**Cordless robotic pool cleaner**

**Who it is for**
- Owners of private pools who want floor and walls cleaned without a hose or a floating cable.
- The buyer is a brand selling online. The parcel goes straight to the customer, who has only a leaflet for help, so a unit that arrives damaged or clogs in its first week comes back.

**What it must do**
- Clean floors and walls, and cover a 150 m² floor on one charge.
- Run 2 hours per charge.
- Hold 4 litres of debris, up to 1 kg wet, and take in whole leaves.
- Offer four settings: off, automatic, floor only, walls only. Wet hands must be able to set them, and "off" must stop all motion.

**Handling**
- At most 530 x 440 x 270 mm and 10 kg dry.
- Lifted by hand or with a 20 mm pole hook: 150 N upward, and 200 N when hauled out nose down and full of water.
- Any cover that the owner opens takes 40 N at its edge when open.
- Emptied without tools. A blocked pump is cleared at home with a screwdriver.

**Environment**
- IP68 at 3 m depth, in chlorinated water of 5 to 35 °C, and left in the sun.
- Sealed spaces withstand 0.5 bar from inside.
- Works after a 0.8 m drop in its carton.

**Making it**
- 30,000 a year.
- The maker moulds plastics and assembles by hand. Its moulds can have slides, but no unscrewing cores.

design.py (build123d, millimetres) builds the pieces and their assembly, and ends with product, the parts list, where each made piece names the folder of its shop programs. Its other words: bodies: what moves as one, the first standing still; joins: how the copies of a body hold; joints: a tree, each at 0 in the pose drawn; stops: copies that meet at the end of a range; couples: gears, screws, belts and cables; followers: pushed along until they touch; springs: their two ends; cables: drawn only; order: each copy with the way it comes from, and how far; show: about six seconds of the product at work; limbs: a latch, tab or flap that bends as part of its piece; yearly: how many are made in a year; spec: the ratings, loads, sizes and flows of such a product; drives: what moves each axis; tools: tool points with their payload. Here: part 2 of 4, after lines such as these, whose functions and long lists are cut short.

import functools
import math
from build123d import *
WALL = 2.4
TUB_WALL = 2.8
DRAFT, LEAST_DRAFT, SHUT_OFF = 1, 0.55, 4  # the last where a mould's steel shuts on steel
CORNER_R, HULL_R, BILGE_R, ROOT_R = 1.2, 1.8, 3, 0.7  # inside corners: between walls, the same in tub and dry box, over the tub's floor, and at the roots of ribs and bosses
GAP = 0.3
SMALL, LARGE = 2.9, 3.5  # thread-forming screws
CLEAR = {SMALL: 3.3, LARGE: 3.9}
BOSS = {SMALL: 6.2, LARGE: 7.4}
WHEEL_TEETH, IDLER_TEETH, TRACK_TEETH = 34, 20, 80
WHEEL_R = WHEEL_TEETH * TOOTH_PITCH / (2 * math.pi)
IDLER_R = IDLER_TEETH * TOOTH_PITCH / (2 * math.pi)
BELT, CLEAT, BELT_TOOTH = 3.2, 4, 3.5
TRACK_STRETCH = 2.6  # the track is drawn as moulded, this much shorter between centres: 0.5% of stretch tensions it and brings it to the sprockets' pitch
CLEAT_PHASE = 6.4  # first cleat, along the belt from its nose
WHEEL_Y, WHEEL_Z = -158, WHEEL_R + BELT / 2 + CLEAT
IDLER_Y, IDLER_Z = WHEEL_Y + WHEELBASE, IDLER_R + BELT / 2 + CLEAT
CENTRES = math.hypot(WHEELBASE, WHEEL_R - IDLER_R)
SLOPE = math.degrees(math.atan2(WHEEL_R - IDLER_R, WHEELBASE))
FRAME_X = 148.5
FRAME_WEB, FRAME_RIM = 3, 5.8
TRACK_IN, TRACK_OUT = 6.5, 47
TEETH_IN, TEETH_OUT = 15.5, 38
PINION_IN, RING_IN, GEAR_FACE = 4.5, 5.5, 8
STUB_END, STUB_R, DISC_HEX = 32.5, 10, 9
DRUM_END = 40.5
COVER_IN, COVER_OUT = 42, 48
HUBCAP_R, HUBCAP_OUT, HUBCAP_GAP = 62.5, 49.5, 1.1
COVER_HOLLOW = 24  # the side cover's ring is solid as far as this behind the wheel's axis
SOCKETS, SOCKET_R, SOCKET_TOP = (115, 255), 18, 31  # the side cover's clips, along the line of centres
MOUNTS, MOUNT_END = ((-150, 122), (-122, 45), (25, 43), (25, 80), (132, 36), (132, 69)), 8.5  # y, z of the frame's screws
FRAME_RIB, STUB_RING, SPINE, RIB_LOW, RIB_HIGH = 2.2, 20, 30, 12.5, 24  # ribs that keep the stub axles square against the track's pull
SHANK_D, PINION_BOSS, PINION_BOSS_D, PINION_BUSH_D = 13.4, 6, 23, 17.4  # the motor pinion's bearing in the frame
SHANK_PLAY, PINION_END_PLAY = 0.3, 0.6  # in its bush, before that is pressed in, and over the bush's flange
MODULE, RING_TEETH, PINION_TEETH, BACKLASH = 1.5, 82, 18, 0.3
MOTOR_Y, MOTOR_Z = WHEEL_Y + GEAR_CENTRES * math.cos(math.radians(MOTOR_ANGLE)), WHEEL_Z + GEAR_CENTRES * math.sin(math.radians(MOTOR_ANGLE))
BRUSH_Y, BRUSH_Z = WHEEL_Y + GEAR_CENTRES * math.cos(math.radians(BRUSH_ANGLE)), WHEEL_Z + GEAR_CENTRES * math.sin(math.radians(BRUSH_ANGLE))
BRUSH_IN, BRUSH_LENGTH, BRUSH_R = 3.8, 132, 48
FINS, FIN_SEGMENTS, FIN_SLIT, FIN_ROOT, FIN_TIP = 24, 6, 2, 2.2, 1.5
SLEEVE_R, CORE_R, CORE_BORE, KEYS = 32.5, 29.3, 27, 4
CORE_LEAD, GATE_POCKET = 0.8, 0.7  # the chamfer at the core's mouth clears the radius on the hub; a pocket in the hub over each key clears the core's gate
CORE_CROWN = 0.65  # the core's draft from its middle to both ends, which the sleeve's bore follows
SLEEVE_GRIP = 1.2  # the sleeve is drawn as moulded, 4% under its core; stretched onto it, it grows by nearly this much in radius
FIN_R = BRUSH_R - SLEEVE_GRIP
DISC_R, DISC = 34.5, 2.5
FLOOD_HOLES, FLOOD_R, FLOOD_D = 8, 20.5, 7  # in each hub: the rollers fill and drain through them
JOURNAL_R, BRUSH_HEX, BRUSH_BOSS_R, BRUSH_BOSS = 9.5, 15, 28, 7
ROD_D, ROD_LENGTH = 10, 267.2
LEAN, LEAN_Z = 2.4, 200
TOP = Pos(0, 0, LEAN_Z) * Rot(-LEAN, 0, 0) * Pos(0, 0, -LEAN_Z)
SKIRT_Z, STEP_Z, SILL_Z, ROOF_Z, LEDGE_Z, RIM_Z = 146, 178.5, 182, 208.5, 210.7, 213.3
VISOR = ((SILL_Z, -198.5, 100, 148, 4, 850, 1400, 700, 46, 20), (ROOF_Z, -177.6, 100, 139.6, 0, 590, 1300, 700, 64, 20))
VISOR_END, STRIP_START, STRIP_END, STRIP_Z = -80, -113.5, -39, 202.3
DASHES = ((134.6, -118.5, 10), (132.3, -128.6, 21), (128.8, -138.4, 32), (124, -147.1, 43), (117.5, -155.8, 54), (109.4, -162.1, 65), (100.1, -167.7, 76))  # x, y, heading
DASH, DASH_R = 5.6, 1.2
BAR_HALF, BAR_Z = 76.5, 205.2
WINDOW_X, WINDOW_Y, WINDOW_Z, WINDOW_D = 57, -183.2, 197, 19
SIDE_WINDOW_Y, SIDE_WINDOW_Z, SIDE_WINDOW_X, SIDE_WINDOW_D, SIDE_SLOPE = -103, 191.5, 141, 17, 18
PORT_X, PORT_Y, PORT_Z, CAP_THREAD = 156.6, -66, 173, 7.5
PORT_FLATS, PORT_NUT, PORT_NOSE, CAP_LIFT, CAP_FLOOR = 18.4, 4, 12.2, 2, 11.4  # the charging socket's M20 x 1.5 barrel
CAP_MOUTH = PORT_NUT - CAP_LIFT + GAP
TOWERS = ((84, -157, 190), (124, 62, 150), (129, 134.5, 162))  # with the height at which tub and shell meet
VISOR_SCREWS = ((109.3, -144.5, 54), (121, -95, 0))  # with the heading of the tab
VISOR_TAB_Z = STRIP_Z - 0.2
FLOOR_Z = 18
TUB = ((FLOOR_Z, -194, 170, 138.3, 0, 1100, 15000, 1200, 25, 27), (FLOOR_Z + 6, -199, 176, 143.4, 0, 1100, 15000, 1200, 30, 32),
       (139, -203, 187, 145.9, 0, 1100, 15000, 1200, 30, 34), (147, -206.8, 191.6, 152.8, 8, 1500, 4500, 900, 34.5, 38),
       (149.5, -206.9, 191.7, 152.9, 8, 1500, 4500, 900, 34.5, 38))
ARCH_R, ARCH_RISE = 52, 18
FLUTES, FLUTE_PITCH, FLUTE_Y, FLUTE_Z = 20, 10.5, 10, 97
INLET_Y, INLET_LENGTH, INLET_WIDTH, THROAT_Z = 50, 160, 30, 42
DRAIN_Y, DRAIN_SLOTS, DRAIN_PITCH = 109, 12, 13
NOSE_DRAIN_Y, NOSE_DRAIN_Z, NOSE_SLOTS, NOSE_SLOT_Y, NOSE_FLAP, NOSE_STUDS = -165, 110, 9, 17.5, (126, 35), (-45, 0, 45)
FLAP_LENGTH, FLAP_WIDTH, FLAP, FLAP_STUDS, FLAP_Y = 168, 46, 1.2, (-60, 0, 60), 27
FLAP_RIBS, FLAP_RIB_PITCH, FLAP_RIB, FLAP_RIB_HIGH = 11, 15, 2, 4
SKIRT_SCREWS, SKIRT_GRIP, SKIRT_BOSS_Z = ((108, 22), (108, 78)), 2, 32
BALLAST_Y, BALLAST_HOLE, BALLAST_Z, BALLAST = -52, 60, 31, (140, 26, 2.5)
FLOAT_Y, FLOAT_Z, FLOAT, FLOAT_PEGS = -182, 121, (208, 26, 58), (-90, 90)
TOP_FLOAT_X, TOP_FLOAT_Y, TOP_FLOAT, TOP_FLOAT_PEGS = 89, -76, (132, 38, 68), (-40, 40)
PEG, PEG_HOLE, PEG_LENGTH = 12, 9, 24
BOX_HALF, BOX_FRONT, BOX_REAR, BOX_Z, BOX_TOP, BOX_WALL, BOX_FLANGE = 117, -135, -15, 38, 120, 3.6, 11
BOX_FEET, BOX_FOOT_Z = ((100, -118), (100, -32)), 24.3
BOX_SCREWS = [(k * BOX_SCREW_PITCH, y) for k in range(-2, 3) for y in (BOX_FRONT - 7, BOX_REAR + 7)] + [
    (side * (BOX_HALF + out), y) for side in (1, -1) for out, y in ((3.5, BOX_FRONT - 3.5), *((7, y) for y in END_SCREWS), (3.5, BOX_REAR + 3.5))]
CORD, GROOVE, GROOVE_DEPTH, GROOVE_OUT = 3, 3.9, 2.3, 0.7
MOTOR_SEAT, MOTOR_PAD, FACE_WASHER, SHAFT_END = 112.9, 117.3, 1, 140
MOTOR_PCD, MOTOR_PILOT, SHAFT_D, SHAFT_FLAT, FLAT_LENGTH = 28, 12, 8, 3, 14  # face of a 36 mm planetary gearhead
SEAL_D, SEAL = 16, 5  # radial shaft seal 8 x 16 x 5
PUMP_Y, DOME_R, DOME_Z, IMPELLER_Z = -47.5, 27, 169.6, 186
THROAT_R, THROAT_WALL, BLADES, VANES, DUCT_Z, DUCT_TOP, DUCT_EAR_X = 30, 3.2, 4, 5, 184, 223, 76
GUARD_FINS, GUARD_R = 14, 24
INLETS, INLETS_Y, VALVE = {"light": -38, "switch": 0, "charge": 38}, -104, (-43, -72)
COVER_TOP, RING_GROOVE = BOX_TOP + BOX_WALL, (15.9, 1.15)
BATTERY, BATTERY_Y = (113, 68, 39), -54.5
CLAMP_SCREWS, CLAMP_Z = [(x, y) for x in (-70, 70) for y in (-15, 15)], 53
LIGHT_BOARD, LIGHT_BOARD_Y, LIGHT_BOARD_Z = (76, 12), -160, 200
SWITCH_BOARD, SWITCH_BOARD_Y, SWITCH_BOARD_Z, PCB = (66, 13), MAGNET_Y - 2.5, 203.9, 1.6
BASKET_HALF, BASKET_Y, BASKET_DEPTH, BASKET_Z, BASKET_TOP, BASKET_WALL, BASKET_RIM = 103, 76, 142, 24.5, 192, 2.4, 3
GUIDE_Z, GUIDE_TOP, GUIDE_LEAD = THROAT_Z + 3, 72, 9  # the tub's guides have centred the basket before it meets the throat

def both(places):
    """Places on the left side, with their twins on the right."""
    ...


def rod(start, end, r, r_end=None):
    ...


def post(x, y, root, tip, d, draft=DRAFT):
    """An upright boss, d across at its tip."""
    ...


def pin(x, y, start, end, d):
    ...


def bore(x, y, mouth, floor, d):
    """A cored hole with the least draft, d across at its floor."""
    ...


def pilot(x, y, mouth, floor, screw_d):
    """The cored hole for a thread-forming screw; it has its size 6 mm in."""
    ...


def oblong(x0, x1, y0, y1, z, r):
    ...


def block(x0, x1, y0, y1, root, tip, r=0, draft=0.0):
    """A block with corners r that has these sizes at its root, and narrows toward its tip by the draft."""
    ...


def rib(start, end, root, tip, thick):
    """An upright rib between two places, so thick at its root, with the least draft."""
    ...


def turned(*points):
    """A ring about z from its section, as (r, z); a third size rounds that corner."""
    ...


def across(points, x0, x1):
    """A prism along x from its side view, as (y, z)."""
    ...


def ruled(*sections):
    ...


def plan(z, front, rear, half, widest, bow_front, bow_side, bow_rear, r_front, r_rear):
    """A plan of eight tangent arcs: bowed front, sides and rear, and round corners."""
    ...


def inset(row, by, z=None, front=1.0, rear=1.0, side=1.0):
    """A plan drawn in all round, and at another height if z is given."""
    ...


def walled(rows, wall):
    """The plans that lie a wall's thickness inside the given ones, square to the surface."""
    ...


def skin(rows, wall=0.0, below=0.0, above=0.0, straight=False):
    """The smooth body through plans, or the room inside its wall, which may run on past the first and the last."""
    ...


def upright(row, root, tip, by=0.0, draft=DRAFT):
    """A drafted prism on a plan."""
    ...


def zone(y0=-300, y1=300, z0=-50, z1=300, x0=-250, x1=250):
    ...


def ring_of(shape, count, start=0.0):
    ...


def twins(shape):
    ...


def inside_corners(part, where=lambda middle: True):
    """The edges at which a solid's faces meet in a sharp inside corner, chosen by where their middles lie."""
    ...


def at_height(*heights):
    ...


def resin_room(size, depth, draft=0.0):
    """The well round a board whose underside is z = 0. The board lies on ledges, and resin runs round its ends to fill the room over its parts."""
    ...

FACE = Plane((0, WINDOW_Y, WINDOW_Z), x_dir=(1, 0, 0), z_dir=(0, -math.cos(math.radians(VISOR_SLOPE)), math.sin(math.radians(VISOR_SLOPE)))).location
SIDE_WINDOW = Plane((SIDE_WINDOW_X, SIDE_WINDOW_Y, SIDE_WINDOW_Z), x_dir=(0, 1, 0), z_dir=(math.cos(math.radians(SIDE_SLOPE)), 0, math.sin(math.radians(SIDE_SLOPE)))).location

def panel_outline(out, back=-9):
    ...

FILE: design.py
def strip_keys(out):
    """The long light and the seven dashes of the left corner, as notches."""
    half, low = DASH / 2 + out, STRIP_Z + 0.1 - out
    face = Face(Wire.make_polygon([(-7, way * (half + more), z) for way, more, z in ((-1, 0, low), (1, 0, low), (1, 0.12, ROOF_Z + 1), (-1, 0.12, ROOF_Z + 1))]))
    dash = Solid.extrude(face.fillet_2d(DASH_R + out, face.vertices().sort_by(Axis.Z)[:2]), (14, 0, 0))
    return [Pos(x, y) * Rot(0, 0, -heading) * dash for x, y, heading in DASHES] + [
        across([(STRIP_START - out, STRIP_Z - out), (STRIP_END - 1.8, STRIP_Z - out), (STRIP_END, ROOF_Z + 1), (STRIP_START + (-0.4 if out else 0.2), ROOF_Z + 1)], 128, 150)]


def visor_notches():
    return [panel_outline(0.05), *(twin for key in strip_keys(0.1) for twin in twins(key))]


def visor_tab(x, y, heading, out=0.0, root=VISOR_TAB_Z - WALL, top=VISOR_TAB_Z, draft=0.0):
    """A shelf from the visor's wall to under a boss of the shell. It lies below a notch, through which the mould reaches it."""
    eye = rod((0, 0, root), (0, 0, top), 4.5 + out, 4.5 + out + (top - root) * math.tan(math.radians(draft)))
    return Pos(x, y) * Rot(0, 0, -heading) * (block(0, 24, -2 - out, 2 + out, root, top, draft=-draft) + eye)


def behind_visor():
    return across([(200, 170), (VISOR_END - 9.3, 170), (VISOR_END - 9.3, SILL_Z), (VISOR_END - 4.8, SILL_Z + 3.1), (VISOR_END - 0.3, STRIP_Z - 0.1), (VISOR_END, 215), (200, 215)], -200, 200)


def side_window_hole():
    return Pos((SIDE_WINDOW * Pos(0, 0, -2)).position) * rod((-6, 0, 0), (8, 0, 0), 7)


def make_visor():
    with BuildPart() as visor:
        add(skin(VISOR) - skin(VISOR, WALL, 0.5, 0.5))
        add([twin for tab in VISOR_SCREWS for twin in twins(visor_tab(*tab) & skin(VISOR, 1))])
        add(behind_visor(), mode=Mode.SUBTRACT)
        add(visor_notches(), mode=Mode.SUBTRACT)
        add([side_window_hole(), SIDE_WINDOW * post(0, 0, 3, -0.6, SIDE_WINDOW_D + 0.2, 22)], mode=Mode.SUBTRACT)
        add([pin(x, y, VISOR_TAB_Z - 4, VISOR_TAB_Z + 1, CLEAR[SMALL]) for x, y, _ in both(VISOR_SCREWS)], mode=Mode.SUBTRACT)
    return visor.part


def make_sensor_panel():
    with BuildPart() as panel:
        add((skin(VISOR) - skin(VISOR, WALL + 0.8, 0.5, 0.5)) & panel_outline(0))
        add((skin(VISOR, WALL + 0.35) - skin(VISOR, WALL + 2.2, 0.5, 0.5)) & panel_outline(2.5, -10))  # flange behind the visor
        add(zone(z0=BAR_Z - 0.05), mode=Mode.SUBTRACT)
        add([FACE * bore(x, 0, 6, -7, WINDOW_D + 0.02) for x in (WINDOW_X, -WINDOW_X)], mode=Mode.SUBTRACT)
    return panel.part


def make_light_bar():
    half, height = (size / 2 + 0.2 for size in LIGHT_BOARD)
    with BuildPart() as bar:
        add(ruled(*([(way * (BAR_HALF - 0.4 - less), y, z) for way, z in ((-1, BAR_Z + less), (1, BAR_Z + less), (1, ROOF_Z - less), (-1, ROOF_Z - less))]
                    for y, less in ((LIGHT_BOARD_Y - 5, 0), (-190, 0.25)))))
        add(skin(VISOR, -0.3, 0, 0.5), mode=Mode.INTERSECT)
        # well for the lamps' board and its potting
        well = Plane((0, LIGHT_BOARD_Y, LIGHT_BOARD_Z), x_dir=(1, 0, 0), z_dir=(0, -1, 0)).location
        add(well * block(-half - 3.8, half + 3.8, -height - 2.2, ROOF_Z - LIGHT_BOARD_Z, 5, -7, 2, 0.6))
        add([well * Pos(0, 0, -PCB) * room for room in resin_room(LIGHT_BOARD, 7, 0.6)], mode=Mode.SUBTRACT)
    return bar.part


def corner_strip():
    top, under = ROOF_Z - 0.05, ROOF_Z - 1.8
    with BuildPart() as strip:
        band = skin(VISOR, -0.3) - (skin(VISOR, WALL + 0.4, 0.5, 0.5) & zone(z1=under))
        add([band & key for key in strip_keys(0)])
        add(upright(walled(VISOR, WALL + 0.3)[1], under, ROOF_Z, 0, 0) & zone(y1=VISOR_END - 2, x0=DASHES[-1][0] - 7))  # carrier behind the visor
        add([upright(VISOR[1], under - 1, ROOF_Z + 1, 7.5, 0), zone(z0=top)], mode=Mode.SUBTRACT)
    return strip.part


def make_left_corner_strip():
    return corner_strip()


def make_right_corner_strip():
    with BuildPart() as strip:
        add(mirror(corner_strip(), Plane.YZ, mode=Mode.PRIVATE))
    return strip.part


def make_charging_cap():
    with BuildPart() as cap:
        stop = PORT_NOSE - CAP_LIFT  # it clears the socket's nut, and stops on its nose inside the O-ring
        add(turned((12, 0), (14.2, 0), (14.1, 2.4), (13.1, 3), (12.1, 12.6), (11.1, 13.6), (0, 13.6), (0, CAP_FLOOR), (5, CAP_FLOOR), (5.2, stop), (6.5, stop), (6.5, CAP_FLOOR),
                   (9.2, CAP_FLOOR), (9.25, CAP_THREAD), (10, CAP_THREAD), (10, CAP_MOUTH), (11.9, CAP_MOUTH)))
        flute = ruled([(11, -3.4, 2.4), (13.6, -3, 2.4), (13.6, 3, 2.4), (11, 3.4, 2.4)], [(10.5, -3, 12.4), (12.8, -2.5, 12.4), (12.8, 2.5, 12.4), (10.5, 3, 12.4)])
        add(ring_of(flute, 8))
    return cap.part


# ---- Running gear. Its pieces lie along z, outward from the inner face of the track frame.
def gear_wire(teeth, z, addendum=1.0, dedendum=1.25, thicker=-BACKLASH / 2):
    """Involute teeth of 20 degrees, the first on +x."""
    pitch = MODULE * teeth / 2
    base, tip, root = pitch * math.cos(math.radians(20)), pitch + addendum * MODULE, pitch - dedendum * MODULE
    roll = lambda r: math.tan(a := math.acos(min(base / r, 1))) - a
    half = lambda r: (math.pi * MODULE / 2 + thicker) / (2 * pitch) + roll(pitch) - roll(r)
    edges, low = [], max(base, root)
    for k in range(teeth):
        at = lambda r, way, turn=k: Vector(r * math.cos(t := 2 * math.pi * turn / teeth + way * half(r)), r * math.sin(t), z)
        flanks = [[at(r, way) for r in (low, (low + tip) / 2, tip)] for way in (-1, 1)]
        edges += [Edge.make_three_point_arc(*flanks[0]), Edge.make_line(flanks[0][2], flanks[1][2]), Edge.make_three_point_arc(*flanks[1][::-1])]
        floor = [flanks[1][0], *([at(root, 1), at(root, -1, k + 1)] if root < base else []), at(low, -1, k + 1)]
        edges += [Edge.make_line(a, b) for a, b in zip(floor, floor[1:])]
    return Wire(edges)


def oval(out, z, short=0.0):
    """The track's pitch line grown by out, with the wheel at the origin and the idler on +x; short draws its ends together."""
    way = math.acos((WHEEL_R - IDLER_R) / (CENTRES - short))
    front, rear = (short / 2, WHEEL_R + out), (CENTRES - short / 2, IDLER_R + out)
    a, b = ((x + r * math.cos(way), r * math.sin(way)) for x, r in (front, rear))
    up, down = (lambda p: (p[0], p[1], z)), (lambda p: (p[0], -p[1], z))
    return Wire([Edge.make_line(up(a), up(b)), Edge.make_three_point_arc(up(b), (rear[0] + rear[1], 0, z), down(b)),
                 Edge.make_line(down(b), down(a)), Edge.make_three_point_arc(down(a), (front[0] - front[1], 0, z), up(a))])


def on_belt(teeth):
    """The place so many teeth behind the first cleat of the free track, over the top: x points out of the belt."""
    front, rear = TRACK_STRETCH / 2, CENTRES - TRACK_STRETCH / 2
    slope = math.asin((WHEEL_R - IDLER_R) / (rear - front))
    square, run = math.pi / 2, (rear - front) * math.cos(slope)
    runs = ((2 * (square + slope) * WHEEL_R, front, WHEEL_R, slope - square, True), (run, front, WHEEL_R, square - slope, False),
            (2 * (square - slope) * IDLER_R, rear, IDLER_R, square - slope, True), (run, rear, IDLER_R, slope - square, False))
    loop = sum(length for length, *_ in runs)
    s = (runs[0][0] / 2 + CLEAT_PHASE + teeth * loop / TRACK_TEETH) % loop
    for length, centre, r, start, bent in runs:
        if s <= length:
            return Pos(centre, 0) * Rot(0, 0, math.degrees(start - bent * s / r)) * Pos(r, 0 if bent else -s)
        s -= length


def make_track():
    out, inner = BELT / 2, -BELT / 2
    cleat = ruled(oblong(-3.8, 3.8, TRACK_IN + 0.4, TRACK_OUT - 0.4, out - 0.4, 0), oblong(-2.3, 2.3, TRACK_IN + 3, TRACK_OUT - 3, out + CLEAT, 0))
    tooth = ruled(oblong(-3.9, 3.9, TEETH_IN, TEETH_OUT, inner + 0.5, 0), oblong(-2.4, 2.4, TEETH_IN, TEETH_OUT, inner - BELT_TOOTH, 0))
    with BuildPart() as track:
        extrude(Face(oval(out, TRACK_IN, TRACK_STRETCH), [oval(inner, TRACK_IN, TRACK_STRETCH)]), TRACK_OUT - TRACK_IN, dir=(0, 0, 1))
        add([on_belt(k) * Plane.YZ.location * cleat for k in range(0, TRACK_TEETH, 2)])
        add([on_belt(k + 0.5) * Plane.YZ.location * tooth for k in range(TRACK_TEETH)])
    return track.part


def taper(z):
    """What the stub axles, their bushes and the hubs lose in radius up to z."""
    return (z - FRAME_WEB) * math.tan(math.radians(LEAST_DRAFT))


def wheel_hub(web):
    bore, start, end = STUB_R + 2.1, FRAME_WEB + 2, STUB_END - 0.5
    return turned((bore + 0.5, start), (bore + 2.5, start), (bore + 2.8, web), (bore + 2.4, end), (bore - taper(end), end), (bore - taper(start + 0.5), start + 0.5))


def sprocket_rib(pitch_r, root, tip):
    top, low = pitch_r - BELT / 2, pitch_r - BELT / 2 - BELT_TOOTH - 1.2
    return ruled(*([(low, -2.3 + less, z), (top - less, -1.5 + less, z), (top - less, 1.5 - less, z), (low, 2.3 - less, z)] for z, less in ((root, 0), (tip, 0.25))))


WHEEL_DRUM, IDLER_DRUM = (r - BELT / 2 - BELT_TOOTH - GAP for r in (WHEEL_R, IDLER_R))
WHEEL_FLANGE, WHEEL_WEB, IDLER_FLANGE, IDLER_WEB = TEETH_IN - 0.5, 20, TEETH_OUT + 0.3, 24


def make_wheel():
    drum, ring = WHEEL_DRUM, RING_IN + GEAR_FACE
    with BuildPart() as wheel:
        add(turned((59, RING_IN), (drum - 0.1, RING_IN), (drum, WHEEL_FLANGE - 2.5, CORNER_R), (drum + 3.6, WHEEL_FLANGE - 2.5), (drum + 3.6, WHEEL_FLANGE), (drum, WHEEL_FLANGE),
                   (drum - 0.25, DRUM_END), (drum - 2.7, DRUM_END), (drum - 3.3, DRUM_END - 1), (drum - 3.3, DRUM_END - 1.8), (drum - 2.75, DRUM_END - 2.35), (drum - 3, ring + 2.8, CORNER_R),
                   (60.5, ring + 2.8), (54, WHEEL_WEB + 1.5), (14, WHEEL_WEB + 1.5), (14, WHEEL_WEB - 1.5), (53, WHEEL_WEB - 1.5), (59, ring)))
        extrude(Face(gear_wire(RING_TEETH, RING_IN - 1, 1.25, 0.8, BACKLASH / 2)), GEAR_FACE + 1, dir=(0, 0, 1), mode=Mode.SUBTRACT)
        add(wheel_hub(WHEEL_WEB))
        fillet(inside_corners(wheel.part, at_height(WHEEL_WEB - 1.5, WHEEL_WEB + 1.5)), CORNER_R)
        add(ring_of(sprocket_rib(WHEEL_R, WHEEL_FLANGE - 0.1, TEETH_OUT + 1), WHEEL_TEETH))
        spoke = across([(-1.1, ring + 2), (1.1, ring + 2), (0.8, DRUM_END - 5.5), (-0.8, DRUM_END - 5.5)], 14, drum - 2) & turned(
            (14, WHEEL_WEB), (54, WHEEL_WEB), (60, ring + 2), (drum, ring + 2), (drum, DRUM_END), (59, DRUM_END), (52, STUB_END - 2), (14, STUB_END - 2))
        add(ring_of(spoke, 4))
        add(ring_of(pin(36, 0, 10, 30, 28), 4, 45) + ring_of(pin(56.5, 0, 10, 30, 4), 4, 45), mode=Mode.SUBTRACT)  # the small holes let the air out of the rim
    return wheel.part


def make_idler():
    drum, start = IDLER_DRUM, TEETH_IN - 2
    with BuildPart() as idler:
        add(turned((drum - 2.6, start), (drum - 0.25, start), (drum, IDLER_FLANGE), (drum + 3.6, IDLER_FLANGE), (drum + 3.6, DRUM_END), (drum - 2.6, DRUM_END),
                   (drum - 2.9, IDLER_WEB + 1.5), (14, IDLER_WEB + 1.5), (14, IDLER_WEB - 1.5), (drum - 2.9, IDLER_WEB - 1.5)))
        add(wheel_hub(IDLER_WEB))
        add(ring_of(sprocket_rib(IDLER_R, IDLER_FLANGE + 0.1, start + 0.5), IDLER_TEETH))
        add(ring_of(pin(24.5, 0, 10, 30, 10), 6), mode=Mode.SUBTRACT)
    return idler.part


def make_axle_bush():
    """Keyed to the stub by a lug at its flange."""
    with BuildPart() as bush:
        r, flange = STUB_R + 0.1, FRAME_WEB + 1.7
        add(turned((r + 0.5, FRAME_WEB), (r + 7, FRAME_WEB), (r + 7, flange), (r + 1.85 - taper(flange), flange), (r + 1.85 - taper(STUB_END - 0.4), STUB_END - 0.4),
                   (r + 1.5 - taper(STUB_END), STUB_END), (r - taper(STUB_END), STUB_END), (r, FRAME_WEB + 0.4)))
        add(block(STUB_R + 3.8, 20, -2.1, 2.1, 0, 6), mode=Mode.SUBTRACT)
    return bush.part


def make_retaining_disc():
    """Keyed to the stub by a hexagon, so that the wheel can't undo its screw."""
    with BuildPart() as disc:
        add([turned((0, 0), (17, 0), (17, 1.8), (16.3, 2.5), (0, 2.5)), hexagon(DISC_HEX, -1.3, 1)])
        add(pin(0, 0, -2, 3, CLEAR[LARGE]), mode=Mode.SUBTRACT)
    return disc.part


def make_hubcap():
    r, top, ring = HUBCAP_R, HUBCAP_OUT, WHEEL_DRUM - 3.35
    with BuildPart() as cap:
        add(turned((0, top - 1.3), (12.5, top - 1.7), (13.3, top - 2.9), (r - 9.5, top - 3.3, CORNER_R), (r - 5.5, top), (r - 4, top), (r, top - 2.6),
                   (ring - 0.05, DRUM_END - 1.9), (ring + 0.5, DRUM_END - 2.45), (ring + 0.5, DRUM_END - 3), (ring - 0.6, DRUM_END - 5.5), (ring - 1.7, DRUM_END - 5.5),
                   (ring - 2, top - 3.8, CORNER_R), (r - 4.7, top - 2.6, CORNER_R), (r - 8.5, top - 5.6), (12, top - 5.2), (11, top - 4, CORNER_R), (0, top - 3.7)))
        add(ring_of(block(26, r - 6.5, -3.6, 3.6, top - 3.6, top - 1.2, 3.4, 35), 3))
    return cap.part

def cover_face(lower=0.0):
    """What lies under the side cover's face: a flat ridge along it, and a bevelled tail."""
    top, tail = COVER_OUT - lower, CENTRES + 14
    body = across([(-80, top - 1.4), (0, top), (80, top - 1.4), (80, 20), (-80, 20)], -90, 400)
    return body - ruled(*([(tail - 9, y, top + 1), (400, y, top + 1), (400, y, top - (400 - tail) / 9)] for y in (-90, 90)))


def hubcap_hole():
    return post(0, 0, COVER_IN - 1, COVER_OUT + 1, 2 * (HUBCAP_R + HUBCAP_GAP))


def pry_notches():
    return [block(SOCKETS[1] - 8, SOCKETS[1] + 8, way * 35, way * 70, COVER_IN - 1, COVER_IN + 2, draft=5) for way in (1, -1)]


def make_side_cover():
    edge, r = -BELT / 2 - 1.5, SOCKET_R  # the stretched track runs 1.5 clear of the rim all round
    with BuildPart() as cover:
        add(ruled(oval(edge, COVER_IN), oval(edge - 0.4, COVER_OUT)) & cover_face())
        hollow = ruled(oval(edge - 2, COVER_IN - 1), oval(edge - 2.4, COVER_OUT)) & cover_face(WALL) & zone(x0=COVER_HOLLOW, x1=450)
        add(hollow - post(0, 0, COVER_OUT + 1, COVER_IN - 2, 2 * (HUBCAP_R + HUBCAP_GAP + WALL)), mode=Mode.SUBTRACT)  # a collar stays round the hubcap
        add(hubcap_hole(), mode=Mode.SUBTRACT)
        # Two split clips spring into the frame's sockets, and ribs in their slits stop on them. A blade in a notch of the rim frees one with 45 N
        catch = SOCKET_TOP - FRAME_WEB
        clip = turned((r - 1.3, COVER_OUT - 1.5), (r + 0.65, COVER_OUT - 1.5), (r + 0.46, SOCKET_TOP), (r - 0.02, SOCKET_TOP), (r - 0.05, catch + 0.02), (r + 0.45, catch - 0.6),
                      (r + 0.45, catch - 1.3), (r - 0.4, catch - 3), (r - 1.08, catch - 3)).cut(*ring_of(across([(-2.9, 20), (2.9, 20), (2.5, 45), (-2.5, 45)], 0, 30), 6))
        add([Pos(s, 0) * shape for s in SOCKETS for shape in (clip, *ring_of(rib((r - 1, 0), (r + 5, 0), COVER_OUT - 1.5, SOCKET_TOP, 1.6), 6))])
        add(pry_notches(), mode=Mode.SUBTRACT)
    return cover.part


def on_frame(y, z):
    return y - WHEEL_Y, z - WHEEL_Z


AXLES = (on_frame(WHEEL_Y, WHEEL_Z), on_frame(IDLER_Y, IDLER_Z))
CLIPS = [(s * math.cos(math.radians(SLOPE)), -s * math.sin(math.radians(SLOPE))) for s in SOCKETS]
CHEEKS = ((*on_frame(BRUSH_Y + 6.5, BRUSH_Z + 5), BRUSH_BOSS_R), (*on_frame(-200, 115), 7.5))  # round bosses toward the brush


def bush_key(play=0.0):
    return block(JOURNAL_R + 1.5, JOURNAL_R + 3.5 + play, -2 - play, 2 + play, -BRUSH_BOSS - 0.5, 2.5 - BRUSH_BOSS + play)


def frame_ribs():
    """A ring round each stub axle, with spokes to the nearest screws, and two deep spines from the wheel to round the idler."""
    line, half, start = Rot(0, 0, -SLOPE), FRAME_RIB / 2, WHEEL_R + 3
    ring = lambda r, top, root=1: turned((r - half, root), (r + half, root), (r + half - 0.2, top), (r - half + 0.2, top))
    ray = lambda r, angle: (r * math.cos(math.radians(angle)), r * math.sin(math.radians(angle)))
    side = across([(-half, 1), (half, 1), (half - 0.25, RIB_HIGH), (0.25 - half, RIB_HIGH)], start, CENTRES)
    side -= Pos(CENTRES, 0) * post(0, 0, RIB_HIGH + 1, RIB_LOW, 2 * (IDLER_R + 2), 20)
    idler = [ring(STUB_RING, RIB_LOW), ring(SPINE, RIB_LOW), *(rib(ray(STUB_RING, a), ray(SPINE, a), 1, RIB_LOW, FRAME_RIB) for a in (0, 45, 90, -45, -90)),
             *(rib(ray(STUB_RING, a), (-55, y), 1, RIB_LOW - 1.5, FRAME_RIB) for a, y in ((130, 16.5), (-130, -16.5))), rib((-STUB_RING, 0), (SOCKETS[1] + SOCKET_R + 3 - CENTRES, 0), 1, RIB_LOW, FRAME_RIB)]
    ties = [rib((s, -SPINE), (s, SPINE), 1, RIB_LOW - 1.5, FRAME_RIB) for s in (math.hypot(*on_frame(y, IDLER_Z + (IDLER_Y - y) * math.tan(math.radians(SLOPE)))) for y, _ in MOUNTS[2::2])]
    rim, screws = 52.5, [Vector(*on_frame(y, z)) for y, z in MOUNTS[:2]]
    spokes = [(math.degrees(math.atan2(screw.Y, screw.X)), screw.length - 5) for screw in screws] + [(angle, rim) for angle in (42, 125, 165, 280)]
    pinions = [pin(*on_frame(y, z), -9, 30, MODULE * (PINION_TEETH + 2) + 5) for y, z in ((MOTOR_Y, MOTOR_Z), (BRUSH_Y, BRUSH_Z))]
    wheel = ring(STUB_RING, RIB_LOW + 3, -5).fuse(ring(rim, RIB_LOW, -5), *(rib(ray(STUB_RING, a), ray(r, a), -5, RIB_LOW + 2, FRAME_RIB) for a, r in spokes))
    wheel = wheel.cut(*pinions, zone(z1=1).cut(*(pin(x, y, -9, 2, 2 * r - 3) for x, y, r in CHEEKS)))
    return [wheel, *(line * shape for shape in (Pos(0, SPINE) * side, Pos(0, -SPINE) * side, *ties)), *(line * Pos(CENTRES, 0) * shape for shape in idler)]


def track_frame():
    line, (bx, by), motor = Rot(0, 0, -SLOPE), on_frame(BRUSH_Y, BRUSH_Z), on_frame(MOTOR_Y, MOTOR_Z)
    with BuildPart() as frame:
        add(line * ruled(oval(-0.9, 0), oval(-1, FRAME_RIM)))
        add([post(x, y, 0, -BRUSH_BOSS, 2 * r - 0.4) for x, y, r in CHEEKS])
        add(line * ruled(oval(-3.4, FRAME_WEB), oval(-3.3, FRAME_RIM + 1)), mode=Mode.SUBTRACT)
        add([post(x, y, FRAME_RIM + 1, FRAME_WEB - BRUSH_BOSS, 2 * r - 5.4) for x, y, r in CHEEKS], mode=Mode.SUBTRACT)
        # ribs, stub axles, brush bearing, cups over the tub's bosses and sockets for the cover
        add(frame_ribs())
        add([Pos(x, y) * turned((0, 1), (STUB_R, 1), (STUB_R, FRAME_WEB), (STUB_R - taper(STUB_END - 0.5), STUB_END - 0.5), (STUB_R - 0.8, STUB_END - 0.1), (0, STUB_END - 0.1)) for x, y in AXLES])
        add([block(x + STUB_R + 4, x + STUB_R + 8, y - 2, y + 2, 1, FRAME_WEB + 1.5) for x, y in AXLES])
        add([post(bx, by, -5, 3.8, 29), post(*motor, 1, -PINION_BOSS, PINION_BOSS_D)])
        add([post(*on_frame(y, z), 1, MOUNT_END + FRAME_WEB, 13.6) for y, z in MOUNTS])
        add([post(x, y, 1, SOCKET_TOP, 2 * SOCKET_R + 8) for x, y in CLIPS])
        add([Pos(x, y) * turned((0, -1), (STUB_R - 2.4, -1), (STUB_R - 2.9, STUB_END - 4), (3.7, STUB_END - 4), (3.5, STUB_END - 14), (0, STUB_END - 14)) for x, y in AXLES], mode=Mode.SUBTRACT)
        add([shape for x, y in AXLES for shape in (pilot(x, y, STUB_END, STUB_END - 12, LARGE), Pos(x, y) * hexagon(DISC_HEX + 0.2, STUB_END - 1.4, STUB_END))], mode=Mode.SUBTRACT)
        add([bore(bx, by, -10, 4.3, 2 * JOURNAL_R + 5), Pos(bx, by) * bush_key(0.15), bore(*motor, 4, -PINION_BOSS - 0.1, PINION_BUSH_D)], mode=Mode.SUBTRACT)
        add([shape for y, z in MOUNTS for shape in (post(*on_frame(y, z), -1, MOUNT_END, 8.6), pin(*on_frame(y, z), 0, 15, CLEAR[LARGE]),
                                                      post(*on_frame(y, z), 20, MOUNT_END + FRAME_WEB, 11))], mode=Mode.SUBTRACT)
        add([shape for x, y in CLIPS for shape in (post(x, y, -1, SOCKET_TOP - FRAME_WEB, 2 * SOCKET_R + 3), pin(x, y, 0, 40, 2 * SOCKET_R))], mode=Mode.SUBTRACT)
    return frame.part


def make_left_track_frame():
    return track_frame()


def make_right_track_frame():
    with BuildPart() as frame:
        add(mirror(track_frame(), Plane.XZ, mode=Mode.PRIVATE))
    return frame.part


def shaft_end(z0, z1):
    """A motor's 8 mm shaft with its flat toward +x."""
    return pin(0, 0, z0, z1, SHAFT_D) - block(SHAFT_FLAT, 10, -10, 10, z0 - 1, z1 + 1)


def shaft_seat(mouth, floor):
    """The bore for such a shaft, snug at its floor."""
    return bore(0, 0, mouth, floor, SHAFT_D + 0.02) - block(SHAFT_FLAT + 0.01, 10, -10, 10, floor, mouth - 1, draft=LEAST_DRAFT)


def make_motor_pinion():
    end, top = SHAFT_END - FRAME_X, PINION_IN + GEAR_FACE
    with BuildPart() as pinion:
        extrude(Face(gear_wire(PINION_TEETH, PINION_IN)), GEAR_FACE, dir=(0, 0, 1))
        add(post(0, 0, PINION_IN + 1, end - FLAT_LENGTH, SHANK_D, LEAST_DRAFT))
        add(turned((7.2, top + 1), (7.4, PINION_IN + 3), (8.9, PINION_IN + 3), (9.1, top + 1)), mode=Mode.SUBTRACT)
        add([shaft_seat(end - FLAT_LENGTH - 1, end), pin(0, 0, end - 1, top, 4.4), post(0, 0, top + 1, end + 3, 8.6, 0.6)], mode=Mode.SUBTRACT)
    return pinion.part


def make_pinion_bush():
    """Carries the motor pinion's shank next to its teeth. A light press in the frame, with its flange captive under the pinion."""
    slope, end, top = math.tan(math.radians(LEAST_DRAFT)), -PINION_BOSS, PINION_IN - PINION_END_PLAY
    inner = lambda z: (SHANK_D + SHANK_PLAY) / 2 + (z - SHAFT_END + FRAME_X + FLAT_LENGTH) * slope
    outer = lambda z: PINION_BUSH_D / 2 + 0.04 + (z - end) * slope
    with BuildPart() as bush:
        add(turned((inner(end), end), (outer(end) - 0.4, end), (outer(end + 0.6), end + 0.6), (outer(FRAME_WEB), FRAME_WEB), (PINION_BOSS_D / 2 - 0.5, FRAME_WEB),
                   (PINION_BOSS_D / 2 - 0.5, top), (inner(top) + 0.4, top), (inner(top - 0.4), top - 0.4)))
    return bush.part


def hexagon(flats, z0, z1):
    return Solid.extrude(Face(Wire.make_polygon([Vector(flats / math.sqrt(3), 0, z0).rotate(Axis.Z, 60 * k) for k in range(6)])), (0, 0, z1 - z0))


HEX_END = PINION_IN + GEAR_FACE - 2.3


def make_brush_pinion():
    with BuildPart() as pinion:
        extrude(Face(gear_wire(PINION_TEETH, PINION_IN)), GEAR_FACE, dir=(0, 0, 1))
        add([hexagon(BRUSH_HEX + 0.08, 0, HEX_END), pin(0, 0, 0, 20, CLEAR[LARGE])], mode=Mode.SUBTRACT)
    return pinion.part


def make_brush_bush():
    """A light press in the frame; its key and the hub's collar keep it there when the fit has crept."""
    with BuildPart() as bush:
        r, face, flange = JOURNAL_R + 0.15, -BRUSH_BOSS - 1.5, JOURNAL_R + 5
        add(turned((r + 0.5, face), (flange - 0.6, face), (flange, face + 0.6), (flange, -BRUSH_BOSS), (JOURNAL_R + 2.64, -BRUSH_BOSS),
                   (JOURNAL_R + 2.54, 3.3), (JOURNAL_R + 2.1, 3.9), (r, 3.9), (r + 0.12, face + 0.5)))
        add(bush_key())
    return bush.part


def bead(play, end):
    """The section of a hub's bead, or of its groove, below the core's end."""
    return [(CORE_BORE + play + out, end - down) for out, down in ((0, 4), (0.45, 4.7), (-0.03, 7))]


def key_slot(start, end):
    return across([(-1.3, 0), (1.3, 0), (1.5, -13), (-1.5, -13)], start, end)


def brush_plug():
    """The hub's disc on z = 0, and under it the keyed spigot whose bead snaps into the core."""
    with BuildPart() as plug:
        add(turned((0, 0), (0, DISC), (DISC_R - 0.8, DISC), (DISC_R, DISC - 0.8), (DISC_R, 0), (CORE_BORE - 0.03, 0, CORE_LEAD), *bead(-0.07, 0),
                   (CORE_BORE - 0.4, -12), (CORE_BORE - 2.2, -12), (CORE_BORE - 2.4, 0, CORNER_R), (7.8, 0, CORNER_R), (7.4, -20), (0, -20)))
        add(ring_of(key_slot(20, 30), KEYS), mode=Mode.SUBTRACT)
        add(ring_of(block(CORE_BORE - 2.2, CORE_BORE + 0.6, -1.3, 1.3, 0, GATE_POCKET, draft=SHUT_OFF), KEYS), mode=Mode.SUBTRACT)
        add(ring_of(pin(FLOOD_R, 0, -2, DISC + 1, FLOOD_D), FLOOD_HOLES, 180 / FLOOD_HOLES), mode=Mode.SUBTRACT)
    return plug.part


def make_inner_brush_hub():
    """Each brush half is located in its own bush; the 2.6 between the inner hubs takes the scatter of the mouldings."""
    with BuildPart() as hub:
        add(brush_plug())
        add(bore(0, 0, -21, 5, ROD_D + 0.15), mode=Mode.SUBTRACT)
    return hub.part


HUB_FACE = BRUSH_IN + BRUSH_LENGTH - FRAME_X  # the station of the outer hub's origin


def make_outer_brush_hub():
    collar, shoulder, end = -BRUSH_BOSS - 1.7 - HUB_FACE, PINION_IN - HUB_FACE, HEX_END - HUB_FACE
    with BuildPart() as hub:
        add(brush_plug())
        add([post(0, 0, 1, collar, 25), rod((0, 0, 1), (0, 0, shoulder), JOURNAL_R + 0.1, JOURNAL_R - 0.07), hexagon(BRUSH_HEX, shoulder - 1, end)])
        fillet(inside_corners(hub.part, at_height(DISC)), CORNER_R)
        fillet(inside_corners(hub.part, at_height(collar)), ROOT_R)
        add([turned((3.6, collar, ROOT_R), (5.6, collar, ROOT_R), (5.9, end + 1), (3.3, end + 1)), pilot(0, 0, end + 1, 3, LARGE), bore(0, 0, -21, -1.4, ROD_D + 0.15)], mode=Mode.SUBTRACT)
    return hub.part


def make_brush_core():
    half = BRUSH_LENGTH / 2
    with BuildPart() as core:
        add(turned((ROD_D / 2 + 0.6, 0), (CORE_R + CORE_CROWN, 0), (CORE_R, half), (CORE_BORE + CORE_LEAD, half), (CORE_BORE + 0.03, half - CORE_LEAD), *bead(-0.035, half),
                   (CORE_BORE - 0.8, 1.2), (ROD_D / 2 + 0.6, 1.2)))
        for start, r0, r1 in ((0, CORE_BORE - 2.6, CORE_BORE + 1), (45, CORE_R - 1, CORE_R + 2)):
            inner = not start
            add(ring_of(ruled(*([(r0 + inner * less, -1.8 + less, z), (r1 - (not inner) * less, -1.8 + less, z), (r1 - (not inner) * less, 1.8 - less, z), (r0 + inner * less, 1.8 - less, z)]
                                for z, less in ((0, 0), (half, 0.65)))), KEYS, start))
        add(ring_of(pin(FLOOD_R - 2, 0, -1, 2, 2 * FLOOD_D), KEYS, 45), mode=Mode.SUBTRACT)
        mirror(about=Plane.XY)
    return core.part


def make_brush_sleeve():
    half, step, inside = BRUSH_LENGTH / 2, BRUSH_LENGTH / FIN_SEGMENTS, CORE_R - SLEEVE_GRIP
    with BuildPart() as sleeve:
        add(turned((inside, -half), (SLEEVE_R, -half), (SLEEVE_R, half), (inside, half), (inside + CORE_CROWN, 0)))
        for row in (0, 1):  # the slits of one row stand between those of the next
            slits = [step * (k + row / 2) - half for k in range(1 - row, FIN_SEGMENTS)]
            edge = [(SLEEVE_R - 0.5, -half), (FIN_R - 3, -half), (FIN_R, 2 - half)]
            edge += [(r, z + way * FIN_SLIT / 2) for z in slits for r, way in ((FIN_R, -1), (SLEEVE_R + 2, -1), (SLEEVE_R + 2, 1), (FIN_R, 1))]
            edge += [(FIN_R, half), (SLEEVE_R - 0.5, half)]
            side = lambda way: [(r, way * (FIN_TIP + (FIN_ROOT - FIN_TIP) * (FIN_R - r) / (FIN_R - SLEEVE_R)) / 2, z) for r, z in edge]
            add(ring_of(ruled(side(-1), side(1)), FINS // 2, row * 360 / FINS))
        add(ring_of(block(CORE_R - 2, CORE_R + 1.7, -1.6, 1.6, -half - 1, half + 1), KEYS, 45), mode=Mode.SUBTRACT)
    return sleeve.part


def make_brush_rod():
    with BuildPart() as bar:
        Cylinder(ROD_D / 2, ROD_LENGTH)
    return bar.part


# ---- Tub
@functools.cache
def tub_skin(wall=0.0):
    rows = [inset(row, wall) for row in TUB]
    if wall > 0:
        rows = [inset(TUB[0], wall * 0.45, FLOOR_Z + wall), inset(TUB[1], wall, TUB[1][0] + wall * 0.4), inset(TUB[2], wall, TUB[2][0] + wall * 0.4),
                inset(TUB[3], wall * 0.75, TUB[3][0] + wall * 0.5), inset(TUB[4], wall * 0.7, TUB[4][0] + 1)]
    return ruled(*(plan(*row).moved(TOP if row[0] > 100 else Location()) for row in rows))


def arch(wall=0.0):
    """The hollow under the nose in which the brush turns."""
    r = ARCH_R + wall
    on = lambda angle: Vector(-200, BRUSH_Y + r * math.cos(math.radians(angle)), BRUSH_Z + r * math.sin(math.radians(angle)))
    start, end = on(3), on(90 - ARCH_RISE)
    path = [end, end + Vector(0, -80, 80 * math.tan(math.radians(ARCH_RISE))), Vector(-200, end.Y - 80, -10), Vector(-200, start.Y + (start.Z + 10) * math.tan(math.radians(3)), -10), start]
    return Solid.extrude(Face(Wire([Edge.make_three_point_arc(start, on(40), end), *(Edge.make_line(a, b) for a, b in zip(path, path[1:]))])), (400, 0, 0))


def tower(x, y, z, wall=0.0):
    """A hollow post up to a boss of the shell. It widens forward, so that a driver follows the leaning screw."""
    head = TOP * Pos(x, y, z - wall)
    base = 70 if y < BOX_FRONT else FLOOR_Z - 1
    high = head.position.Z - base
    lean, draft = high * math.tan(math.radians(LEAN)), high * math.tan(math.radians(0.6))
    foot = Pos(x, head.position.Y - (lean - draft) / 2, base - bool(wall))
    return ruled(Wire.make_circle(7 - wall + (lean + draft) / 2).moved(foot), Wire.make_circle(7 - wall).moved(head))


def tower_vent(x, y, z):
    """Lets the air out of a tower, past its screw's head."""
    return TOP * block(x - 0.8, x + 0.8, y - 5.6, y, z - WALL - 0.3, z + 1, draft=-4)


def inlet(out, root, tip, draft):
    return block(-INLET_LENGTH / 2 - out, INLET_LENGTH / 2 + out, INLET_Y - INLET_WIDTH / 2 - out, INLET_Y + INLET_WIDTH / 2 + out, root, tip, 4 + out, draft)


def pinion_hole():
    return rod((-FRAME_X, MOTOR_Y, MOTOR_Z), (FRAME_X, MOTOR_Y, MOTOR_Z), PINION_BOSS_D / 2 + 0.2)


def drain_pocket(wall=0.0):
    """The hollow over the brush in which the nose's flap opens."""
    half, rear = NOSE_FLAP[0] / 2 + 3, NOSE_DRAIN_Y + 7
    if wall:
        return block(-half - wall, half + wall, -215, rear + wall, 70, NOSE_DRAIN_Z + wall, 4 + wall, DRAFT)
    return upright((0, -199.3, rear + 0.3, half, -180, TUB[2][5], 3000, 9000, 4, 4), 70, NOSE_DRAIN_Z)


def basket_guides():
    """Ribs that lead the basket in from 9 mm aside."""
    near = lambda half, z: half + GAP - (BASKET_TOP - z) * math.tan(math.radians(DRAFT))
    def guide(half, along):
        rows = ((FLOOR_Z + 1, near(half, BASKET_Z), 1.25), (GUIDE_Z, near(half, GUIDE_Z), 1), (GUIDE_TOP, near(half, GUIDE_Z) + GUIDE_LEAD, 0.75))
        return ruled(*(oblong(start, half + 17 - z / 12, along - thick, along + thick, z, 0) for z, start, thick in rows))
    sides = [(turn, BASKET_HALF, along) for turn in (0, 180) for along in (-38, 38)] + [(turn, BASKET_DEPTH / 2, along) for turn in (90, 270) for along in (-84, 84)]
    return [Pos(0, BASKET_Y) * Rot(0, 0, turn) * guide(half, along) for turn, half, along in sides]


def float_seat(x, wall=0.0):
    return post(x, FLOAT_Y, 92 - wall, FLOAT_Z - wall, PEG + 4 - 2 * wall)


def peg(x, y, root, seat):
    """Two crossed blades, which bite into a float's hole."""
    return [Pos(x, y) * blade for blade in ring_of(block(-PEG / 2, PEG / 2, -1.2, 1.2, root, seat + PEG_LENGTH, draft=DRAFT), 4)[:2]]


def make_tub():
    floor = FLOOR_Z + TUB_WALL
    with BuildPart() as tub:
        add(tub_skin())
        add((zone(y1=-150, z0=90) & Plane.XZ.location * block(-130, 130, 60, 143, 150, 250, 15)) - tub_skin(0.7), mode=Mode.SUBTRACT)  # sunk panel on the nose
        # flutes on the rear flanks and round the corners
        upper = plan(*TUB[2]).moved(TOP)
        start = upper.param_at_point(upper.closest_points(Vector(TUB[2][3], FLUTE_Y, 139))[0])
        for k in range(FLUTES):
            u = start + k * FLUTE_PITCH / upper.length
            top, inward = upper.position_at(u), Vector(0, 0, 1).cross(upper.tangent_at(u))
            low = tub_skin().shell().closest_points(Vector(top.X, top.Y, FLUTE_Z))[0]
            way = (top - low).normalized()
            add(twins(Plane(low + inward * 1.6, z_dir=way).location * turned((0, 0), (1.2, 0), (2.7, 3), (3.1, (top - low).length + 3), (0, (top - low).length + 3))))
        add([twin for y, z in MOUNTS for twin in twins(rod((142, y, z), (FRAME_X + MOUNT_END, y, z), 4.3, 4.05))])  # bosses for the track frames
        fillet([edge for edge in tub.edges(Select.NEW) if edge.is_closed], CORNER_R)
        add([arch(), drain_pocket()], mode=Mode.SUBTRACT)
        add(tub_skin(TUB_WALL).cut(arch(TUB_WALL), drain_pocket(TUB_WALL)), mode=Mode.SUBTRACT)
        fillet(inside_corners(tub.part, at_height(NOSE_DRAIN_Z)), TUB_WALL / 2)
        fillet(tub.edges().filter_by(lambda edge: at_height(TUB[1][0] + 0.4 * TUB_WALL)(edge @ 0.5)), BILGE_R)
        fillet(inside_corners(tub.part, tub_skin(TUB_WALL / 2).is_inside), HULL_R)
        # towers, inlet throat, feet of the dry box, bosses for skirt and ballast, pegs for the floats, guides for the basket
        add([(tower(*place) & zone(z0=FLOOR_Z + 1)) - arch(1) for place in both(TOWERS)])
        add([shape for x in FLOAT_PEGS for shape in (float_seat(x) - arch(1), *peg(x, FLOAT_Y, FLOAT_Z - 1, FLOAT_Z))])
        add([inlet(3, floor - 1, THROAT_Z - 1.5, DRAFT), inlet(2.6, THROAT_Z - 1.5, THROAT_Z, 30)])
        add([post(x, y, floor - 1, BOX_FOOT_Z + 3, 13.5) for x, y in both(BOX_FEET)])
        on_floor = lambda middle: at_height(floor)(middle) and math.dist((abs(middle.X), middle.Y), TOWERS[-1][:2]) > 15  # the rear towers grow out of the bilge
        fillet(inside_corners(tub.part, lambda middle: on_floor(middle) or middle.Z < NOSE_DRAIN_Z and arch(TUB_WALL).shell().distance_to(middle) < 0.01), CORNER_R)
        add([post(x, y, root, tip, d) for x, y in both(SKIRT_SCREWS) for root, tip, d in ((floor - 1, SKIRT_BOSS_Z, BOSS[LARGE]), (FLOOR_Z + 1, FLOOR_Z - SKIRT_GRIP, 6.6))])
        add([post(x, y, floor - 1, BALLAST_Z, BOSS[LARGE]) for x, y in both([(BALLAST_HOLE, BALLAST_Y)])])
        add([block(x - 0.9, x + 0.9, 90, 140, floor - 1, BASKET_Z, draft=DRAFT) for x in (-90, 90)])
        add(basket_guides())
        add([block(x - 0.9, x + 0.9, -132, -12, floor - 1, BALLAST_Z - 3, draft=DRAFT) for x in (-80, -30, 30, 80)])
        fillet(inside_corners(tub.part, on_floor), ROOT_R)
        add([tower(*place, WALL) for place in both(TOWERS)] + [float_seat(x, WALL) for x in FLOAT_PEGS], mode=Mode.SUBTRACT)
        add([hole for x, y, z in both(TOWERS) for hole in (TOP * pin(x, y, z - 4, z + 1, CLEAR[LARGE] + 0.2), tower_vent(x, y, z))], mode=Mode.SUBTRACT)
        add(inlet(0.6, FLOOR_Z - 1, THROAT_Z + 1, DRAFT), mode=Mode.SUBTRACT)
        add([shape for x, y in both(BOX_FEET) for shape in (post(x, y, FLOOR_Z - 1, BOX_FOOT_Z - TUB_WALL, 8), pin(x, y, FLOOR_Z, 30, CLEAR[LARGE]))], mode=Mode.SUBTRACT)
        add([post(x, y, BOX_FOOT_Z + 4, BOX_FOOT_Z, BOSS[LARGE] + 0.7, 8) for x, y in both(BOX_FEET)], mode=Mode.SUBTRACT)  # sockets that locate the feet
        add([pilot(x, y, FLOOR_Z - SKIRT_GRIP - 1, SKIRT_BOSS_Z - 2, LARGE) for x, y in both(SKIRT_SCREWS)], mode=Mode.SUBTRACT)
        add([pilot(x, y, BALLAST_Z + 1, floor - 0.8, LARGE) for x, y in both([(BALLAST_HOLE, BALLAST_Y)])], mode=Mode.SUBTRACT)
        add([twin for y, z in MOUNTS for twin in twins(outward(1, y, z) * pilot(0, 0, MOUNT_END + 1, -3, LARGE))], mode=Mode.SUBTRACT)
        add(pinion_hole(), mode=Mode.SUBTRACT)
        # drain grids and the holes for their flaps
        for z, y, reach, length, slots, studs in ((FLOOR_Z, DRAIN_Y, 23, 28, DRAIN_SLOTS, FLAP_STUDS), (NOSE_DRAIN_Z, NOSE_DRAIN_Y, -NOSE_SLOT_Y, 19, NOSE_SLOTS, NOSE_STUDS)):
            with BuildSketch(Plane.XY.offset(z)):
                with Locations((0, y + reach)), GridLocations(DRAIN_PITCH, 1, slots, 1):
                    SlotOverall(length, 8, rotation=90)
                with Locations(*((x, y) for x in studs)):
                    Circle(2)
            extrude(amount=TUB_WALL, mode=Mode.SUBTRACT)
    return tub.part


def rubber_flap(length, width, studs):
    """A one-way flap with plugs that pull through."""
    with BuildPart() as flap:
        add(block(-length / 2, length / 2, -5, width - 5, 0, FLAP, 4))
        plug = turned((0, 0.5), (1.95, 0.5), (1.95, -TUB_WALL), (2.6, -TUB_WALL), (2.6, -TUB_WALL - 0.6), (1, -TUB_WALL - 3), (0, -TUB_WALL - 3))
        add([Pos(x, 0) * plug for x in studs])
    return flap.part


def make_flap():
    """Ribs on its back bridge the basket's open inlet under the debris; it bends between them and its plugs."""
    start, end, top = INLET_Y - INLET_WIDTH / 2 - FLAP_Y + 1, INLET_Y + INLET_WIDTH / 2 - FLAP_Y + 2.5, FLAP + FLAP_RIB_HIGH
    with BuildPart() as flap:
        add(rubber_flap(FLAP_LENGTH, FLAP_WIDTH, FLAP_STUDS))
        with BuildSketch(Plane.YZ):
            Polygon((start, FLAP), (end, FLAP), (end - FLAP_RIB_HIGH, top), (start + FLAP_RIB_HIGH, top), align=None)
        bridge = extrude(amount=FLAP_RIB / 2, both=True, mode=Mode.PRIVATE)
        with GridLocations(FLAP_RIB_PITCH, 1, FLAP_RIBS, 1):
            add(bridge)
    return flap.part


def make_nose_flap():
    with BuildPart() as flap:
        add(rubber_flap(*NOSE_FLAP, NOSE_STUDS))
        add(pin(0, NOSE_SLOT_Y, -1, FLAP + 1, 2.5), mode=Mode.SUBTRACT)  # bleeds the air that gathers under it
    return flap.part


def make_inlet_skirt():
    """Lies under the floor, whose face is z = 0."""
    with BuildPart() as skirt:
        add(block(-118, 118, -38, 38, 0, -12, 8, 3))
        add(block(-115, 115, -35, 35, -WALL, -13, 5, -1), mode=Mode.SUBTRACT)
        add(block(-104, 104, -45, -30, -WALL, -13), mode=Mode.SUBTRACT)  # open toward the brush
        add(Pos(0, -INLET_Y) * inlet(0.7, 1, -4, 0), mode=Mode.SUBTRACT)
        add([pin(x, y - INLET_Y, 1, -4, 6.8) for x, y in both(SKIRT_SCREWS)], mode=Mode.SUBTRACT)  # its washers bottom on the tub's bosses
    return skirt.part


def make_ballast():
    with BuildPart() as plate:
        with BuildSketch():
            RectangleRounded(*BALLAST[:2], 5)
            with GridLocations(2 * BALLAST_HOLE, 1, 2, 1):
                Circle(2.4, mode=Mode.SUBTRACT)
        extrude(amount=BALLAST[2])
    return plate.part


def foam_block(size, pegs):
    with BuildPart() as foam:
        add(block(-size[0] / 2, size[0] / 2, -size[1] / 2, size[1] / 2, 0, size[2], 10, DRAFT))
        add([post(x, 0, -1, PEG_LENGTH + 2, PEG_HOLE, 0.6) for x in pegs], mode=Mode.SUBTRACT)
    return foam.part


def make_nose_float():
    return foam_block(FLOAT, FLOAT_PEGS)


def make_top_float():
    return foam_block(TOP_FLOAT, TOP_FLOAT_PEGS)


# ---- Dry box
def box_plan(out, root, tip, draft=0.0):
    return block(-BOX_HALF - out, BOX_HALF + out, BOX_FRONT - out, BOX_REAR + out, root, tip, 7.5 + out, draft)


def motor_holes():
    return [(MOTOR_PCD / 2 * math.cos(math.radians(a)), MOTOR_PCD / 2 * math.sin(math.radians(a))) for a in range(45, 360, 90)]


def seal_boss():
    return turned((0, -1), (10.35, -1), (10.2, SEAL + 0.5), (0, SEAL + 0.5))


def shaft_passage(wall):
    """Bore for the lip seal over z = 0, and holes for a motor's pilot and face screws through the wall under it."""
    bore = turned((0, -wall - 0.5), (MOTOR_PILOT / 2 + 0.1, -wall - 0.5), (MOTOR_PILOT / 2 + 0.1, 0), (SEAL_D / 2 - 0.04, 0), (SEAL_D / 2 - 0.04, SEAL), (SEAL_D / 2 + 0.5, SEAL + 1), (0, SEAL + 1))
    return [bore, *(pin(x, y, -wall - 0.5, 1, 3.3) for x, y in motor_holes())]


def outward(side, y, z, x=FRAME_X, turn=0.0):
    """A frame on the left (1) or right (-1) side with z pointing outward, turned as seen from the left."""
    return Plane((side * x, y, z), x_dir=(0, math.cos(math.radians(turn)), math.sin(math.radians(turn))), z_dir=(side, 0, 0)).location

def make_dry_box():
    floor = BOX_Z + BOX_WALL
    with BuildPart() as box:
        add([box_plan(0, BOX_TOP, BOX_Z, LEAST_DRAFT), box_plan(BOX_FLANGE, BOX_TOP, BOX_TOP - 3.6, DRAFT), box_plan(BOX_FLANGE - 0.2, BOX_TOP - 3.6, BOX_TOP - 4, 88)])
        add(box_plan(6, BOX_TOP - 3, BOX_TOP - 5.7, 40))  # keeps the wall's thickness under the seal's groove
        fillet(inside_corners(box.part, at_height(BOX_TOP - 5.7)), HULL_R)
        for x, y in BOX_SCREWS:  # each boss has a gusset to the wall
            wall = Vector(max(7.5 - BOX_HALF, min(x, BOX_HALF - 7.5)), max(BOX_FRONT + 7.5, min(y, BOX_REAR - 7.5)))
            out = Vector(x, y) - wall
            gusset = ruled(*(oblong(5, reach, -half, half, z, 0) for z, reach, half in ((BOX_TOP - 3, out.length, 1.3), (BOX_TOP - 12.5, out.length - 0.2, 1.2), (BOX_TOP - 26, 7, 1.05))))
            add([post(x, y, BOX_TOP - 1, BOX_TOP - 12.5, BOSS[SMALL]), Plane(wall, x_dir=out.normalized(), z_dir=(0, 0, 1)).location * gusset])
        add([post(x, y, BOX_Z + 1, BOX_FOOT_Z, BOSS[LARGE] + 0.6) for x, y in both(BOX_FEET)])
        fillet(inside_corners(box.part, at_height(BOX_Z)), ROOT_R)
        pads = [outward(side, MOTOR_Y, MOTOR_Z, MOTOR_PAD) for side in (1, -1)]
        add([pad * shape for pad in pads for shape in (post(0, 0, -3, 0, 36, 10), seal_boss())])
        add(box_plan(-BOX_WALL, BOX_TOP, floor, LEAST_DRAFT), mode=Mode.SUBTRACT)
        fillet(inside_corners(box.part, at_height(floor)), HULL_R)
        lands = [block(MOTOR_SEAT, BOX_HALF - 2, MOTOR_Y + u - 3, MOTOR_Y + u + 3, MOTOR_Z - 15, MOTOR_Z + 13.5) for u, _ in motor_holes()[:2]]
        add([twin for land in lands for twin in twins(land)])  # two lands without draft seat each motor square
        add([post(x, BATTERY_Y + y, floor - 1, CLAMP_Z, BOSS[SMALL]) for x, y in CLAMP_SCREWS])
        add([block(x - 0.9, x + 0.9, BATTERY_Y - 25, BATTERY_Y + 25, floor - 1, floor + 6, draft=DRAFT) for x in (-BATTERY[0] / 2 - 1.1, BATTERY[0] / 2 + 1.1)])
        add([block(-105, 105, y - 0.9, y + 0.9, floor - 1, floor + 6, draft=DRAFT) for y in (BATTERY_Y - BATTERY[1] / 2 - 1.1, MOTOR_Y)])
        add([block(x - 0.9, x + 0.9, BATTERY_Y + BATTERY[1] / 2 + 0.1, BOX_REAR - 2.4, floor - 1, floor + 12, draft=0.6) for x in (-35, 35)])
        add(box_plan(GROOVE_OUT + GROOVE / 2, BOX_TOP + 1, BOX_TOP - GROOVE_DEPTH) - box_plan(GROOVE_OUT - GROOVE / 2, BOX_TOP + 2, BOX_TOP - 5), mode=Mode.SUBTRACT)
        fillet(inside_corners(box.part, at_height(BOX_TOP - GROOVE_DEPTH)), ROOT_R)
        add([pad * hole for pad in pads for hole in shaft_passage(MOTOR_PAD - MOTOR_SEAT)], mode=Mode.SUBTRACT)
        add([pilot(x, y, BOX_TOP + 1, BOX_TOP - 11, SMALL) for x, y in BOX_SCREWS], mode=Mode.SUBTRACT)
        add([pilot(x, y, BOX_FOOT_Z - 1, BOX_Z - 1, LARGE) for x, y in both(BOX_FEET)], mode=Mode.SUBTRACT)
        add([pilot(x, BATTERY_Y + y, CLAMP_Z + 1, floor + 1, SMALL) for x, y in CLAMP_SCREWS], mode=Mode.SUBTRACT)
    return box.part


def dome(wall=0.0):
    return post(0, PUMP_Y, BOX_TOP + 1 - 13 * bool(wall), DOME_Z - wall * MOTOR_WALL / BOX_WALL, 2 * (DOME_R - wall))


MOTOR_WALL = MOTOR_PAD - MOTOR_SEAT
COVER_PORTS = [*((x, INLETS_Y) for x in INLETS.values()), VALVE]


def guard_fin():
    """Stands on the cover, against the dome. The ring of them keeps fingers from the impeller, and its tips centre the duct on the pump's axis."""
    pilot, step, top = THROAT_R + THROAT_WALL + 0.15, DUCT_Z - 1, DUCT_Z + 7
    side = [(GUARD_R + 2, COVER_TOP - 1), (pilot + 4, COVER_TOP - 1), (pilot + 3.2, top), (pilot + 2, top), (pilot + 0.05, top - 3.5), (pilot, step), (GUARD_R + 1, step), (GUARD_R, DOME_Z - 1), (GUARD_R + 1.5, DOME_Z - 2)]
    return ruled(*([(r, way * (1 + (top - z) * math.tan(math.radians(LEAST_DRAFT))), z) for r, z in side] for way in (-1, 1)))
